Subject: Airframe for a 1900 mm FPV flying wing

Hello,

Our customers fly long camera flights and want to equip the aircraft themselves. We need the bare airframe of a radio-controlled flying wing, 1900 mm in span, without controls, drive or electronics. We expect to sell 20 a year.

The owner adds 1.4 kg of equipment on his own mounts, with a pusher motor at the back. He hinges his own elevons and irons on laminating film at the same time. Ready to fly, it should weigh 2.3 kg. It must take a 5 g turn at that weight, fly at up to 25 m/s with the elevons still answering, and land at 10 m/s or less. There is no undercarriage. It comes down on grass, often hard, and must not need repair each time.

These things have to fit inside:
- a flat battery of 145 x 86 x 25 mm
- a camera of up to 120 x 75 x 55 mm that can look straight down
- control boards up to 40 mm square and 18 mm high

He must reach all of them in the field by hand, without tools, and nothing may blow open in flight.

It travels in one piece in our van, on a shelf 1000 mm deep and long enough for the span.

We aim at a works cost of 160 euros, with no more than 1000 euros of tooling in the first year. Our workshop has hot-wire cutters, a CNC router, a laser, 3D printers, a vacuum former, a small lathe and mill, and a composites bench. Moulders, machinists, sheet-metal shops and stockists of foam, timber and carbon are within reach.

Regards

**Design reasoning**

**What the flight asks for**

At 2.3 kg the wing carries 22.6 N. At 10 m/s the air gives 61 Pa, so a cautious lift coefficient of 0.6 needs 0.61 m². I take 0.71 m²: a straight middle of 300 mm at 455 mm chord, and two 800 mm panels that taper to 265 mm. The section is 10% thick and reflexed, since there is no tail to trim it, and each tip has 1° of washout.

The leading edge sweeps back 362 mm, or 24°. More sweep would give the elevons a longer arm. At 35°, though, the tip sits 560 mm back, and with 226 mm of nose and 265 mm of tip chord the airframe is 1051 mm long, too deep for the shelf.

In a 5 g turn the wing lifts 113 N. By area, each panel takes 46 N, centred 365 mm out from its root. The root moment is 46 N x 0.365 m = 16.8 N m.

The mass budget is tight. From 2.3 kg I take 1.4 kg of equipment and about 70 g of film (1.42 m² at 50 g/m²). That leaves 830 g.

**Foam, and how to cut it**

Hard landings and the mass point to expanded polypropylene, which springs back after a knock. I use white foam, left bare. The model still has 25 kg/m³ throughout, which brings the airframe to 920 g with its glue, 90 g over the budget. The five large pieces of the wing and pod must therefore change to 20 kg/m³, which isn't in the model yet. The covers keep 25 kg/m³, since they grip by their stiffness. A balsa or glass-skinned wing would be stiffer, but it cracks on landing and takes many more hours.

Moulding loses on tooling. Even one 4000 euro mould puts 200 euros on each of 20 airframes, more than the whole cost aim. Hot wire would cut the tapered panels well, and could leave the pod in one piece. The bays and spar slots have closed ends, however, so a router is needed anyway. I route the five large pieces from both sides. The pod is therefore parted at the chord plane, and the bays get 4.5 mm corners for the cutter.

**Room for the equipment**

The wing is 45 mm thick at the root. It could swallow the battery, but not a 55 mm camera. So a pod goes round the straight middle of the wing, whose upper surface becomes the floor under the battery and the boards. The alternative, a body with wing stubs, would cut the wing at its most loaded place.

The pod is 706 mm long, 300 mm wide and 87 mm high. The long bay is 356 x 100 mm. Its rear half takes the battery. Its front half lies ahead of the wing and opens through the belly for the camera, with 64 mm of foam left in front of it. A 28 mm wall separates it from the rear bay, 145 x 152 mm, for the boards.

**Carrying the root moment**

Foam alone won't do. The root section has a modulus of about 65 000 mm³, so 16.8 N m stresses it to 0.26 MPa, and foam this light starts to crush at roughly 0.1 MPa.

A straight carbon tube at the quarter chord would run out of the swept leading edge within 250 mm of the root. Two swept tubes would need a bent joiner in the middle. I put a straight tube further back instead, 300 mm behind the leading edge. It runs 1130 mm from panel to panel, and at its ends it lies nearly a third of the way along the local chord, where the wing is thick. A 12 mm square tube with 1 mm walls has a modulus of 149 mm³, so it sees 113 MPa at the root. On the centreline the moment grows to at most 46 N x 0.515 m + 11 N x 0.075 m = 24.5 N m, or 164 MPa if the foam takes none of it. That is still far below the 600 MPa or more that pultruded carbon stands along its fibres.

The outer wing gets its own 15 mm square tube, 800 mm long, along the quarter chord. Its size is set by torsion. Where the two tubes draw together, both pass through closed holes in two upright 6 mm birch plywood ribs, 110 mm apart. A glued lap would be loaded in peel; here the tubes bear on wood. The wing beyond the outer rib lifts 20 N, centred 188 mm out, or 3.7 N m. Over 110 mm that is 34 N on the inner rib, and 54 N on the outer one with the lift added. The 4.4 mm strap over the hole then sees 13 MPa, taken as a simple beam. Birch plywood breaks at around 40 MPa. The ribs are laser cut, which gives square holes with 0.2 mm of play.

All tubes lie at one height, in slots open to the underside, so the upper skin stays whole. Two 6 mm carbon pins at each root, 300 mm apart, hold the panel's incidence within 0.2° while the glue cures.

**Covers without catches**

Magnets or latches need hard inserts in soft foam. I use the foam itself. Each cover is a 4 mm lid, curved to the pod's top, on a plug 0.6 mm wider than its bay on each side. The plug is an open frame of two rails and three ribs, so the equipment stands up into its windows. I estimate that the ribs press with 65 N in front and 37 N behind, summed over both walls. At a friction of 0.5 they hold 32 N and 18 N. The full dynamic pressure at 25 m/s is 383 Pa, which on the lids gives 18.5 N and 12 N; real suction should be about half that or less. The pod's softer walls give way a little too. If that takes a third of the grip, 21 N and 12 N are left, still no less than the full pressure.

The front plug is deeper toward the nose. Put in the wrong way round, it lands on the bay's floor and the cover stands about 6 mm proud.

**Putting it together**

The pins and panels go onto the centre section first. The ribs are threaded onto the long tube and the swept tubes through the ribs, wet with epoxy, and this frame drops into the upturned wing. Then the pod bottom goes on from below, two beech dowels into it, and the pod top over them. Foam joints take foaming polyurethane glue. The tubes, rods and dowels are bought to length. Nothing comes apart again except the covers, and foam damage is glued in place.

I provide no cable ways. The owner presses his leads into knife slits, including through the wall between the bays.

**Check against the brief**

- Span 1900 mm: met.
- Shelf 1000 mm deep: met, 853 mm from nose to rear tip corners.
- 2.3 kg ready to fly: missed as modelled, at 2.39 kg. With the five large pieces in 20 kg/m³ foam, the airframe comes to 755 g plus about 45 g of glue, so it flies at 2.27 kg. That leaves only 30 g to spare, which foam 6% too heavy would use up, so the first airframe is to be weighed.
- 5 g: met by calculation for the tubes and ribs, with at most 164 MPa in the long tube at 2.3 kg. The foam and its glue lines are to be tested.
- Landing at 10 m/s: met by calculation, with a lift coefficient of 0.52 at 2.3 kg.
- Elevons at 25 m/s: to be tested. In 25 kg/m³ foam I estimate reversal above 30 m/s bare and above 50 m/s under film. At 20 kg/m³ the stiffness falls at most with the square of the density, to 0.64, and the speed with the root of that, to 0.8. This leaves 24 m/s bare, which is too little, and 40 m/s under film, so the wing must not fly without its film.
- Hard landings: to be tested, once the shock on the pod's belly and the root joints has been worked out.
- Battery: met as drawn, in a window of 153 x 87 mm, but with less than 1 mm over it, so the routed depth is to be checked on the first airframe. There is no room for thick tape underneath.
- Camera: met. There is 145 mm of length ahead of the wing, 87 mm between the rails and over 70 mm of height, but no floor under it; the owner's mount must bridge the slot.
- Boards: met, in two windows 48 mm long and at least 22 mm high.
- Pusher motor: the pod's tail, 300 mm wide and 20 mm thick, is there for the owner's mount. Its hold in the foam and the balance of the equipped aircraft aren't shown, and are to be worked out.
- Access by hand: no tools are needed, but lifting a cover against its grip by a 4 mm foam edge is to be tested.
- Covers staying shut: to be tested, since the grip rests on friction and on the foam's stiffness.
- 20 a year at 160 euros, with 1000 euros of tooling: not costed, so this stays open until material, hours and tooling are priced. Routed foam, stock tubes and covers without fittings serve it, as does having no moulds: the plugs give the lids their curve.

One more trade-off: with all tubes at one height, grooves some 3 to 8 mm deep stay open under them in the panels until the film closes them.

design.py (build123d, millimetres) builds the pieces and their assembly, and ends with product, the parts list, where each made piece names the folder of its shop programs. Its other words: bodies: what moves as one, the first standing still; joins: how the copies of a body hold; joints: a tree, each at 0 in the pose drawn; after: joints that move first; holds_by: the pair that keeps a setting, or hand, or load; loose: taken away before the rest moves; order: each copy with the way it comes from, and how far; show: about six seconds of the product at work; beside: lies by the product; carries: the load of its use; yearly: how many are made in a year; spec: the ratings, loads, sizes and flows of such a product; turn: leaves its place by turning.

FILE: design.py
"""Nano Wing 1900: the bare EPP airframe of an FPV flying wing, sold without controls or drive.

x points to the nose and y to the left tip; x = 0 is the leading edge of the centre section.
"""
from math import atan2, cos, degrees, radians, sin, tan

from build123d import *


# Wing
SPAN = 1900
POD_W = 300  # also the span of the straight centre section
ROOT_CHORD = 455
TIP_CHORD = 265
TIP_SETBACK = 362
CHORD_Z = 30  # root chord line above the belly
TIP_DROP = 2  # the tip's quarter chord below the root's
WASHOUT = 1  # about the quarter chord
EDGE_T = 2  # trailing edge
# Reflexed section, 10% thick: Bezier poles in per cent of the chord, from the leading edge
UPPER_POLES = [(0, 0), (0, 3.5), (12, 8), (38, 8.5), (70, 1), (100, 0)]
LOWER_POLES = [(0, 0), (0, -3), (10, -5), (38, -4.5), (70, -3), (100, 0)]
ROOT_Y = POD_W / 2
TIP_Y = SPAN / 2
UP, DOWN = 1, -1
LEFT, RIGHT = 1, -1

# Pod, parted at the chord plane where a hot wire leaves one piece
NOSE_X = 226
NOSE_W = 200
TAIL_X = -480
TAIL_T = 20
POD_H = 87
NOSE_ARCS = {UP: [(22, 42), (100, 12.5)], DOWN: [(14, 20), (250, 3)]}  # from the tip: radius, slope at its end
FLAT_END_X = {UP: -10, DOWN: -300}  # where the flat of the crest and of the belly ends
BEVEL_W = 50
BEVEL_H = {UP: 26, DOWN: 8}
POD_DEPTH = {UP: POD_H - CHORD_Z, DOWN: CHORD_Z}
LONG_BAY = (-194, 162, 100)  # rear x, front x, width
CROSS_WALL = 28
CROSS_WALL_X = LONG_BAY[0] - CROSS_WALL / 2
REAR_BAY = (-367, LONG_BAY[0] - CROSS_WALL, 152)
BELLY_SLOT = (-15, LONG_BAY[1], LONG_BAY[2])  # ends under the wing; the belly is closed behind it
BAY_R = 4.5  # corners
KERF_W = 2.4  # the seam on the centreline, round the nose and over the cross wall
KERF_DEPTH = KERF_W / 2
DOWEL_D, DOWEL_L, DOWEL_CHAMFER = 6, 30, 1
DOWEL_X, DOWEL_Y = 90, 85
GLUE_PLAY = 0.3  # of holes over the pins and dowels glued into them
SADDLE_PLAY = 0.2  # glue line between the pod and the centre section
DOWEL_HOLE_DEPTH = DOWEL_L / 2 + 1

# Carbon frame in the underside, an A on each side: the cross spar is the rear spar of the inner wing, and both tubes
# pass through two upright ribs where they meet, so that the junction bears on closed holes and no glue line is in peel.
SPAR_Z = 28  # axis of all spars
SLOT_PLAY = 0.5
CROSS_SPAR, CROSS_SPAR_L = 12, 1130  # square tube
WING_SPAR, WING_SPAR_L = 15, 800  # square tube, along the quarter chord; its size is set by torsion
SPAR_WALL, SPAR_CHAMFER = 1, 0.5
SPAR_INSET = 15  # from the root face to the wing spar, along the spar
CROSS_SPAR_X = -300
QUARTER_ROOT_X = -ROOT_CHORD / 4
QUARTER_TIP_X = -TIP_SETBACK - TIP_CHORD / 4
SPAR_SWEEP = degrees(atan2(QUARTER_ROOT_X - QUARTER_TIP_X, TIP_Y - ROOT_Y))
INNER_RIB_Y, OUTER_RIB_Y = 445, 555
RIB_T, RIB_H, RIB_R = 6, 24, 3
RIB_END = 7  # plywood beyond each hole
RIB_PLAY = 0.2  # of the holes over the tubes
PIN_D, PIN_L, PIN_CHAMFER = 6, 80, 0.5
PIN_XS = (-50, -350)  # two to a root, which set the panel's incidence within 0.2 degrees
PIN_HOLE_DEPTH = PIN_L / 2 + 1
PIN_LEAD_IN = 0.5

# Covers, all foam: a lid on the pod's top, and under it a plug, an open frame that is a push fit between the bay's side walls.
# The plug's three ribs are its springs: they press with 65 N in front and 37 N behind, and friction holds half of that,
# against 9 and 4 N of suction at 25 m/s. Its windows leave each bay its whole depth:
# the long bay takes a flat pack of 145 x 86 x 25, such as 4S2P of 21700 cells, behind the middle rib
LID_T = 4
FRONT_LID = (-203, 184, 125)  # rear x, front x, width
REAR_LID = (-375, -205, 185)
# Depth at the rear and the front end, with a flat underside between. The deep end keys the front cover:
# turned round, its rails land on the bay's floor and it stands 6 mm proud
PLUG_T = {LONG_BAY: (16, 26), REAR_BAY: (18, 18)}
PLUG_GRIP = 0.6  # wider than the bay, on each side
PLUG_END_PLAY = 2
PLUG_RAIL, PLUG_RIB = 6.5, 15
PLUG_R = 6  # corners of the frame and its windows
PLUG_LEAD_IN = 3.5  # all round its lower edge
BAY_LEAD_IN = 0.3  # the bays' long edges are broken by so much, and drawn sharp
FRONT_COVER_SPOT = (330, -1000, 0)
REAR_COVER_SPOT = (450, -835, 0)
COVER_LIFT = 90  # a hand carries it this far above its seat


def section_poles(side, y):
    """Poles (x, y, z) of the upper or lower surface at the root (ROOT_Y) or tip (TIP_Y)."""
    out = (y - ROOT_Y) / (TIP_Y - ROOT_Y)
    chord = ROOT_CHORD + out * (TIP_CHORD - ROOT_CHORD)
    poles = []
    for along, high in UPPER_POLES if side == UP else LOWER_POLES:
        aft = chord * along / 100
        twist = (aft - chord / 4) * tan(radians(WASHOUT * out))
        z = CHORD_Z - out * TIP_DROP + twist + chord * high / 100 + side * EDGE_T / 2 * along / 100
        poles.append((-out * TIP_SETBACK - aft, y, z))
    return poles


def saddle_poles(side):
    """Poles of the pod's saddle: the root section, a glue line further out."""
    poles = section_poles(side, ROOT_Y)
    return [(x + SADDLE_PLAY * (k < 3), y, z + side * SADDLE_PLAY * (k > 0)) for k, (x, y, z) in enumerate(poles)]


def wing_section(y):
    upper, lower = ([(x, z) for x, _, z in section_poles(side, y)] for side in (UP, DOWN))
    with BuildSketch(Plane.XZ.offset(-y)) as section:
        with BuildLine():
            Bezier(*upper)
            Line(upper[-1], lower[-1])
            Bezier(*lower)
        make_face()
    return section.sketch


def pod_line(side):
    """The top or belly line from nose to tail: (x, z, slope) of each point, and the radius that leads to it (0: straight)."""
    x, rise, slope = NOSE_X, 0, 90
    line = [(x, CHORD_Z, slope, 0)]
    for radius, end in [*NOSE_ARCS[side], (None, 0)]:
        radius = radius or (POD_DEPTH[side] - rise) / (1 - cos(radians(slope)))
        x -= radius * (sin(radians(slope)) - sin(radians(end)))
        rise += radius * (cos(radians(end)) - cos(radians(slope)))
        slope = end
        line.append((x, CHORD_Z + side * rise, slope, radius))
    line.append((FLAT_END_X[side], CHORD_Z + side * rise, 0, 0))
    run, fall = FLAT_END_X[side] - TAIL_X, POD_DEPTH[side] - TAIL_T / 2
    line.append((TAIL_X, CHORD_Z + side * TAIL_T / 2, -2 * degrees(atan2(fall, run)), (run**2 + fall**2) / (2 * fall)))
    return line


TOP_LINE = pod_line(UP)
CREST_X, FORE_R = TOP_LINE[-3][0], TOP_LINE[-3][3]
AFT_R = TOP_LINE[-1][3]


def top_slope(x):
    """Slope of the pod's top between its tail and the nose rounding; positive ahead of the crest."""
    radius, off = (FORE_R, x - CREST_X) if x > CREST_X else (AFT_R, min(x - FLAT_END_X[UP], 0))
    return degrees(atan2(off, (radius**2 - off**2) ** 0.5))


def top_point(x, proud=0):
    """(x, z) of the point that stands proud of the pod's top at x."""
    slope = radians(top_slope(x))
    radius = FORE_R if x > CREST_X else AFT_R
    return x + proud * sin(slope), POD_H - radius * (1 - cos(slope)) + proud * cos(slope)


def top_strip(rear, front, inner, outer):
    """Side view of a layer that follows the pod's top, between two heights above it."""
    stations = [rear, *(x for x in (FLAT_END_X[UP], CREST_X) if rear < x < front), front]
    with BuildSketch(Plane.XZ) as strip:
        with BuildLine():
            for proud in (inner, outer):
                for a, b in zip(stations, stations[1:]):
                    if (a, b) == (FLAT_END_X[UP], CREST_X):
                        Line(top_point(a, proud), top_point(b, proud))
                    else:
                        ThreePointArc(top_point(a, proud), top_point((a + b) / 2, proud), top_point(b, proud))
            for x in (rear, front):
                Line(top_point(x, inner), top_point(x, outer))
        make_face()
    return strip.sketch


def bay_outline(rear, front, width):
    with BuildSketch() as bay:
        with Locations(((rear + front) / 2, 0)):
            RectangleRounded(front - rear, width, BAY_R)
    return bay.sketch


POD_PLAN = [(NOSE_X, NOSE_W / 2), (0, ROOT_Y), (TAIL_X, ROOT_Y), (TAIL_X, -ROOT_Y), (0, -ROOT_Y), (NOSE_X, -NOSE_W / 2)]


def kerf_line(side):
    """The floor of the centreline groove, from the tip to within the long bay, in the form of pod_line."""
    return [(x - KERF_DEPTH * sin(radians(slope)), z - side * KERF_DEPTH * cos(radians(slope)), slope, radius and radius - KERF_DEPTH)
            for x, z, slope, radius in pod_line(side)[:-2]]


def pod_half(side):
    """The top or bottom of the pod, with its saddle for the centre section, before the bays are cut."""
    line, kerf = pod_line(side), kerf_line(side)
    saddle = [(x, z) for x, _, z in saddle_poles(side)]
    crest_z = CHORD_Z + side * POD_DEPTH[side]
    with BuildPart() as half:
        with BuildSketch(Plane.XZ):
            with BuildLine():
                for a, b in zip(line, line[1:]):
                    if b[3]:
                        RadiusArc(a[:2], b[:2], -side * b[3])
                    else:
                        Line(a[:2], b[:2])
                # behind the wing the saddle runs on as the slit between the two tail lips
                Polyline(line[-1][:2], (TAIL_X, saddle[-1][1]), saddle[-1])
                Bezier(*saddle)
                Line(saddle[0], line[0][:2])
            make_face()
        extrude(amount=ROOT_Y, both=True)
        # tapered nose
        with BuildSketch():
            for hand in (LEFT, RIGHT):
                Polygon(*[(0, hand * ROOT_Y), (NOSE_X, hand * NOSE_W / 2), (NOSE_X, hand * ROOT_Y)][::hand], align=None)
        extrude(amount=POD_H, mode=Mode.SUBTRACT)
        # bevels along both flanks
        with BuildSketch(Plane.YZ.offset(TAIL_X)):
            for hand in (LEFT, RIGHT):
                corners = [(hand * (ROOT_Y - 2 * BEVEL_W), crest_z + side * BEVEL_H[side]),
                           (hand * (ROOT_Y + BEVEL_W), crest_z - 2 * side * BEVEL_H[side]),
                           (hand * (ROOT_Y + BEVEL_W), crest_z + side * BEVEL_H[side])]
                Polygon(*corners[::hand * side], align=None)
        extrude(amount=NOSE_X - TAIL_X, mode=Mode.SUBTRACT)
        # centreline groove round the nose and down the long bay's front wall
        with BuildSketch(Plane.XZ):
            with BuildLine():
                for a, b in zip(kerf, kerf[1:]):
                    RadiusArc(a[:2], b[:2], -side * b[3])
                Polyline(kerf[-1][:2], (kerf[-1][0], crest_z + side), (NOSE_X + 1, crest_z + side), (NOSE_X + 1, CHORD_Z), kerf[0][:2])
            make_face()
        extrude(amount=KERF_W / 2, both=True, mode=Mode.SUBTRACT)
        with Locations((LONG_BAY[1], 0)):
            Cylinder(KERF_W / 2, 2 * POD_H, mode=Mode.SUBTRACT)
        # dowel holes in the parting face
        with BuildSketch(Plane.XY.offset(CHORD_Z)):
            with Locations((DOWEL_X, DOWEL_Y), (DOWEL_X, -DOWEL_Y)):
                Circle((DOWEL_D + GLUE_PLAY) / 2)
        extrude(amount=side * DOWEL_HOLE_DEPTH, mode=Mode.SUBTRACT)
    return half.part


KERF_WALL_Z = top_point(CROSS_WALL_X)[1] - KERF_DEPTH


def make_pod_top():
    with BuildPart() as top:
        add(pod_half(UP))
        for bay in (LONG_BAY, REAR_BAY):
            extrude(bay_outline(*bay), amount=POD_H + 1, mode=Mode.SUBTRACT)
        # centreline groove over the cross wall and down both its faces
        with Locations(Location((CROSS_WALL_X, 0, KERF_WALL_Z), (0, top_slope(CROSS_WALL_X), 0))):
            Box(CROSS_WALL + 2 * KERF_W, KERF_W, 2 * KERF_DEPTH, align=(Align.CENTER, Align.CENTER, Align.MIN), mode=Mode.SUBTRACT)
        with Locations((LONG_BAY[0], 0), (REAR_BAY[1], 0)):
            Cylinder(KERF_W / 2, 2 * POD_H, mode=Mode.SUBTRACT)
    return top.part


def make_pod_bottom():
    with BuildPart() as bottom:
        add(pod_half(DOWN))
        extrude(bay_outline(*BELLY_SLOT), amount=POD_H, both=True, mode=Mode.SUBTRACT)
    return bottom.part


def pin_hole(x, y, way):
    """Hole for a root pin, with its lead-in, from the face at y toward way."""
    r = (PIN_D + GLUE_PLAY) / 2
    with BuildPart() as hole:
        with BuildSketch(Plane.XY.offset(CHORD_Z)):
            corners = [(0, 0), (r + PIN_LEAD_IN, 0), (r, PIN_LEAD_IN), (r, PIN_HOLE_DEPTH), (0, PIN_HOLE_DEPTH)]
            Polygon(*[(x + u, y + way * v) for u, v in corners][::way], align=None)
        revolve(axis=Axis((x, 0, CHORD_Z), (0, 1, 0)))
    return hole.part


def make_centre_section():
    with BuildPart() as centre:
        extrude(wing_section(ROOT_Y), amount=POD_W, dir=(0, -1, 0))
        # slot for the cross spar
        with Locations((CROSS_SPAR_X, 0, 0)):
            Box(CROSS_SPAR + SLOT_PLAY, CROSS_SPAR_L, SPAR_Z + CROSS_SPAR / 2, align=(Align.CENTER, Align.CENTER, Align.MIN), mode=Mode.SUBTRACT)
        for hand in (LEFT, RIGHT):
            for x in PIN_XS:
                add(pin_hole(x, hand * ROOT_Y, -hand), mode=Mode.SUBTRACT)
    return centre.part


def on_spar(run):
    """(x, y) on the left wing spar's line, run from the root face."""
    return QUARTER_ROOT_X - run * sin(radians(SPAR_SWEEP)), ROOT_Y + run * cos(radians(SPAR_SWEEP))


def rib_holes(y):
    """(x from the cross spar, width, height) of both holes in the rib at y; the wing spar passes at a slant."""
    sweep = radians(SPAR_SWEEP)
    wing_x = on_spar((y - ROOT_Y) / cos(sweep))[0] - CROSS_SPAR_X
    return [(0, CROSS_SPAR + RIB_PLAY, CROSS_SPAR + RIB_PLAY),
            (wing_x, WING_SPAR / cos(sweep) + RIB_T * tan(sweep) + RIB_PLAY, WING_SPAR + RIB_PLAY)]


def rib_ends(y):
    """Rear and front end of the rib at y, from the cross spar."""
    return [x + way * (width / 2 + RIB_END) for (x, width, _), way in zip(rib_holes(y), (-1, 1))]


def make_left_panel():
    with BuildPart() as panel:
        loft([wing_section(ROOT_Y), wing_section(TIP_Y)], ruled=True)
        # slots for the spars and ribs
        with BuildSketch():
            with Locations(on_spar(SPAR_INSET + WING_SPAR_L / 2)):
                SlotCenterToCenter(WING_SPAR_L, WING_SPAR + SLOT_PLAY, rotation=90 + SPAR_SWEEP)
        extrude(amount=SPAR_Z + WING_SPAR / 2, mode=Mode.SUBTRACT)
        with BuildSketch():
            with Locations((CROSS_SPAR_X, 0)):
                SlotCenterToCenter(CROSS_SPAR_L, CROSS_SPAR + SLOT_PLAY, rotation=90)
        extrude(amount=SPAR_Z + CROSS_SPAR / 2, mode=Mode.SUBTRACT)
        with BuildSketch():
            for y in (INNER_RIB_Y, OUTER_RIB_Y):
                rear, front = rib_ends(y)
                with Locations((CROSS_SPAR_X + (rear + front) / 2, y)):
                    SlotCenterToCenter(front - rear, RIB_T + SLOT_PLAY)
        extrude(amount=SPAR_Z + RIB_H / 2, mode=Mode.SUBTRACT)
        for x in PIN_XS:
            add(pin_hole(x, ROOT_Y, LEFT), mode=Mode.SUBTRACT)
    return panel.part


def make_right_panel():
    with BuildPart() as panel:
        mirror(make_left_panel(), about=Plane.XZ)
    return panel.part


def rib(y):
    rear, front = rib_ends(y)
    with BuildPart() as plate:
        with BuildSketch():
            with Locations(((rear + front) / 2, 0)):
                RectangleRounded(front - rear, RIB_H, RIB_R)
            for x, width, height in rib_holes(y):
                with Locations((x, 0)):
                    Rectangle(width, height, mode=Mode.SUBTRACT)
        extrude(amount=RIB_T / 2, both=True)
    return plate.part


def make_inner_rib():
    return rib(INNER_RIB_Y)


def make_outer_rib():
    return rib(OUTER_RIB_Y)


def square_tube(size, length):
    """Pultruded carbon tube along y, with a lead-in sanded on each end."""
    with BuildPart() as tube:
        Box(size, length, size)
        chamfer(tube.edges().filter_by(Axis.Y, reverse=True), SPAR_CHAMFER)
        Box(size - 2 * SPAR_WALL, length, size - 2 * SPAR_WALL, mode=Mode.SUBTRACT)
    return tube.part


def make_cross_spar():
    return square_tube(CROSS_SPAR, CROSS_SPAR_L)


def make_wing_spar():
    return square_tube(WING_SPAR, WING_SPAR_L)


def rod(d, length, lead_in):
    with BuildPart() as pin:
        Cylinder(d / 2, length)
        chamfer(pin.edges().filter_by(GeomType.CIRCLE), lead_in)
    return pin.part


def make_root_pin():
    return rod(PIN_D, PIN_L, PIN_CHAMFER)


def make_dowel():
    return rod(DOWEL_D, DOWEL_L, DOWEL_CHAMFER)


def lid(rear, front, width):
    # its underside has the plug's outline scribed on it, to glue it by; that line is not drawn
    with BuildPart() as sheet:
        extrude(top_strip(rear, front, 0, LID_T), amount=width / 2, both=True)
    return sheet.part


def make_front_lid():
    return lid(*FRONT_LID)


def make_rear_lid():
    return lid(*REAR_LID)


def plug_size(bay):
    return bay[1] - bay[0] - 2 * PLUG_END_PLAY, bay[2] + 2 * PLUG_GRIP


def plug_windows(bay):
    """Rear x, front x and width of both windows, from the plug's middle."""
    length, width = plug_size(bay)
    near, far = PLUG_RIB / 2, length / 2 - PLUG_RIB
    return [(rear, front, width - 2 * PLUG_RAIL) for rear, front in ((-far, -near), (near, far))]


def plug_ends(bay):
    """Height of a seated plug's underside at the rear and the front of its bay."""
    return [top_point(x)[1] - depth for x, depth in zip(bay, PLUG_T[bay])]


def plug_tilt(bay):
    """How far that underside falls toward the nose."""
    rear_z, front_z = plug_ends(bay)
    return degrees(atan2(rear_z - front_z, bay[1] - bay[0]))


def seat(bay):
    """Where the middle of a plug's underside lies when its cover is on; half-way up, its ends have equal play."""
    half_way = sum(PLUG_T[bay]) / 4
    return Pos((bay[0] + bay[1]) / 2, 0, sum(plug_ends(bay)) / 2 + half_way) * Rot(0, plug_tilt(bay), 0) * Pos(0, 0, -half_way)


def plug(bay):
    above_top = seat(bay).inverse() * top_strip(bay[0] - PLUG_RIB, bay[1] + PLUG_RIB, 0, POD_H)
    with BuildPart() as frame:
        with BuildSketch():
            RectangleRounded(*plug_size(bay), PLUG_R)
        extrude(amount=POD_H / 2)
        chamfer(frame.edges().group_by(Axis.Z)[0], PLUG_LEAD_IN)
        with BuildSketch():
            for rear, front, width in plug_windows(bay):
                with Locations(((rear + front) / 2, 0)):
                    RectangleRounded(front - rear, width, PLUG_R)
        extrude(amount=POD_H / 2, mode=Mode.SUBTRACT)
        # its top is the pod's, and gives the lid its curve
        extrude(above_top, amount=bay[2], both=True, mode=Mode.SUBTRACT)
    return frame.part


def make_front_plug():
    return plug(LONG_BAY)


def make_rear_plug():
    return plug(REAR_BAY)


def laid_aside(bay, spot):
    """From a cover's place on the pod to its place on the floor, where it lies on its plug."""
    return Pos(*spot) * Rot(0, 0, 180) * seat(bay).inverse()


def cover_way(bay, spot):
    """A hand's way from the floor to the bay, half a turn and a rise: a point on its axis, the axis, and the rise."""
    middle, lean = seat(bay).position, radians(plug_tilt(bay) / 2)
    axis = Vector(sin(lean), 0, cos(lean))
    return (middle + Vector(spot)) / 2, axis, (middle - Vector(spot)).dot(axis)


if __name__ == "__main__":
    wing_spar, inner_rib, outer_rib = make_wing_spar(), make_inner_rib(), make_outer_rib()
    root_pin, dowel = make_root_pin(), make_dowel()
    spar_x, spar_y = on_spar(SPAR_INSET + WING_SPAR_L / 2)
    front_cover, rear_cover = laid_aside(LONG_BAY, FRONT_COVER_SPOT), laid_aside(REAR_BAY, REAR_COVER_SPOT)
    assembly = Compound(children=[
        Location() * make_centre_section(),  # Centre section-1
        Location() * make_left_panel(),  # Left panel-1
        Location() * make_right_panel(),  # Right panel-1
        Location() * make_pod_top(),  # Pod top-1
        Location() * make_pod_bottom(),  # Pod bottom-1
        Location((CROSS_SPAR_X, 0, SPAR_Z)) * make_cross_spar(),  # Cross spar-1
        *[Location((spar_x, hand * spar_y, SPAR_Z), (0, 0, hand * SPAR_SWEEP)) * wing_spar for hand in (LEFT, RIGHT)],  # Wing spar
        *[Location((CROSS_SPAR_X, hand * INNER_RIB_Y, SPAR_Z), (90, 0, 0)) * inner_rib for hand in (LEFT, RIGHT)],  # Inner rib
        *[Location((CROSS_SPAR_X, hand * OUTER_RIB_Y, SPAR_Z), (90, 0, 0)) * outer_rib for hand in (LEFT, RIGHT)],  # Outer rib
        *[Location((x, hand * ROOT_Y, CHORD_Z), (90, 0, 0)) * root_pin for hand in (LEFT, RIGHT) for x in PIN_XS],  # Root pin
        *[Location((DOWEL_X, hand * DOWEL_Y, CHORD_Z)) * dowel for hand in (LEFT, RIGHT)],  # Dowel
        front_cover * make_front_lid(),  # Front lid-1
        front_cover * seat(LONG_BAY) * make_front_plug(),  # Front plug-1
        rear_cover * make_rear_lid(),  # Rear lid-1
        rear_cover * seat(REAR_BAY) * make_rear_plug(),  # Rear plug-1
    ])

FRONT_AT, FRONT_AXIS, FRONT_RISE = cover_way(LONG_BAY, FRONT_COVER_SPOT)
REAR_AT, REAR_AXIS, REAR_RISE = cover_way(REAR_BAY, REAR_COVER_SPOT)
LIFT_X, LIFT_Y = on_spar((TIP_Y - ROOT_Y) * (ROOT_CHORD + 2 * TIP_CHORD) / (3 * (ROOT_CHORD + TIP_CHORD)) / cos(radians(SPAR_SWEEP)))
FRONT_COVER = ["Front plug-1", "Front lid-1"]
REAR_COVER = ["Rear plug-1", "Rear lid-1"]
SIDES = [(1, LEFT, "Left panel-1", ["Root pin-1", "Root pin-2"]), (2, RIGHT, "Right panel-1", ["Root pin-3", "Root pin-4"])]

# White EPP of 25 kg/m3, left bare, in which the airframe weighs 875 g before gluing.
FOAM = {"material": "foam", "finish": "white foam"}
CARBON = {"material": "carbon fibre", "finish": "black plastic"}
product = {
    "name": "Nano Wing 1900 FPV flying wing airframe",
    "yearly": 20,
    "pieces": {
        **{name: {"folder": name.lower().replace(" ", "_"), **FOAM} for name in
           ("Centre section", "Left panel", "Right panel", "Pod top", "Pod bottom", "Front lid", "Front plug", "Rear lid", "Rear plug")},
        "Inner rib": {"folder": "inner_rib", "material": "plywood", "finish": "plywood"},
        "Outer rib": {"folder": "outer_rib", "material": "plywood", "finish": "plywood"},
        "Cross spar": {"bought": "pultruded carbon square tube 12 x 12 x 1, 1130 long", **CARBON, "grams": 77},
        "Wing spar": {"bought": "pultruded carbon square tube 15 x 15 x 1, 800 long", **CARBON, "grams": 69},
        "Root pin": {"bought": "pultruded carbon rod 6 x 80", **CARBON, "grams": 3.5},
        "Dowel": {"bought": "wood dowel 6 x 30, beech, plain", "material": "beech", "finish": "beech", "grams": 0.6},
    },
    "bodies": {"airframe": ["Centre section-1"], "front cover": FRONT_COVER, "rear cover": REAR_COVER},
    # Foaming polyurethane glue on pricked faces wherever EPP is one side; epoxy between carbon and plywood
    "joins": [
        *[[a, b, "glue"] for a, b in (
            ("Pod top-1", "Centre section-1"), ("Pod bottom-1", "Centre section-1"), ("Pod top-1", "Pod bottom-1"),
            ("Cross spar-1", "Centre section-1"), FRONT_COVER, REAR_COVER)],
        *[[a, b, "glue"] for n, _, panel, pins in SIDES for a, b in (
            (panel, "Centre section-1"), ("Cross spar-1", panel), (f"Wing spar-{n}", panel),
            *((f"{kind} rib-{n}", other) for kind in ("Inner", "Outer") for other in (panel, f"Wing spar-{n}", "Cross spar-1")),
            *((pin, other) for pin in pins for other in ("Centre section-1", panel)),
            (f"Dowel-{n}", "Pod bottom-1"), (f"Dowel-{n}", "Pod top-1"))],
    ],
    "joints": [
        {"name": "front cover", "type": "turn-slide", "on": "airframe", "moves": "front cover", "at": FRONT_AT, "axis": FRONT_AXIS,
         "range": {"slide": [0, FRONT_RISE + COVER_LIFT], "turn": [0, 180]}, "after": {"front cover.slide": FRONT_RISE + COVER_LIFT},
         "loose": True, "holds_by": ["Front plug-1", "Pod top-1"]},
        {"name": "rear cover", "type": "turn-slide", "on": "airframe", "moves": "rear cover", "at": REAR_AT, "axis": REAR_AXIS,
         "range": {"slide": [0, REAR_RISE + COVER_LIFT], "turn": [0, 180]}, "after": {"rear cover.slide": REAR_RISE + COVER_LIFT},
         "loose": True, "holds_by": ["Rear plug-1", "Pod top-1"]},
    ],
    "carries": [{"on": ["Centre section-1"], "newtons": 14}],  # the buyer's battery, camera and controls, on the floor of the bays
    "beside": FRONT_COVER + REAR_COVER,
    # It has no supply, boards or cables: the bays are empty.
    "order": [
        {"put": ["Centre section-1"]},
        *[{"put": copies, "from": [0, hand, 0], "travel": PIN_L} for _, hand, panel, pins in SIDES for copies in (pins, [panel])],
        # the frame is threaded together wet, and cures in its slots
        {"group": "frame", "steps": [
            {"put": ["Cross spar-1"]},
            *[step for n, hand, _, _ in SIDES for step in (
                {"put": [f"Inner rib-{n}"], "from": [0, hand, 0], "travel": CROSS_SPAR_L / 2 - INNER_RIB_Y + RIB_T},
                {"put": [f"Outer rib-{n}"], "from": [0, hand, 0], "travel": CROSS_SPAR_L / 2 - OUTER_RIB_Y + RIB_T},
                {"put": [f"Wing spar-{n}"], "from": [-sin(radians(SPAR_SWEEP)), hand * cos(radians(SPAR_SWEEP)), 0], "travel": WING_SPAR_L})]]},
        {"put": ["@frame"], "from": [0, 0, -1], "travel": 40},
        {"put": ["Pod bottom-1"], "from": [0, 0, -1], "travel": 60},
        {"put": ["Dowel-1", "Dowel-2"], "from": [0, 0, 1], "travel": 60},
        {"put": ["Pod top-1"], "from": [0, 0, 1], "travel": 80},
        *[{"put": [copy], "from": [0, 0, 1], "travel": 60} for copy in FRONT_COVER + REAR_COVER],
    ],
    "show": [
        {"move": {"front cover.slide": FRONT_RISE + COVER_LIFT}, "seconds": 0.6},
        {"move": {"front cover.turn": 180}, "seconds": 1.4},
        {"move": {"front cover.slide": FRONT_RISE}, "seconds": 0.8},
        {"move": {"rear cover.slide": REAR_RISE + COVER_LIFT}, "seconds": 0.6},
        {"move": {"rear cover.turn": 180}, "seconds": 1.4},
        {"move": {"rear cover.slide": REAR_RISE}, "seconds": 0.8},
    ],
    "spec": {
        "size": [None, SPAN, POD_H],
        "grams": 830,
        # each panel's lift in a 5 g turn at 2.3 kg, at its centre of pressure
        "loads": [{"on": panel, "newtons": 46, "way": [0, 0, 1], "at": [LIFT_X, hand * LIFT_Y, SPAR_Z + WING_SPAR / 2]}
                  for _, hand, panel, _ in SIDES],
    },
}
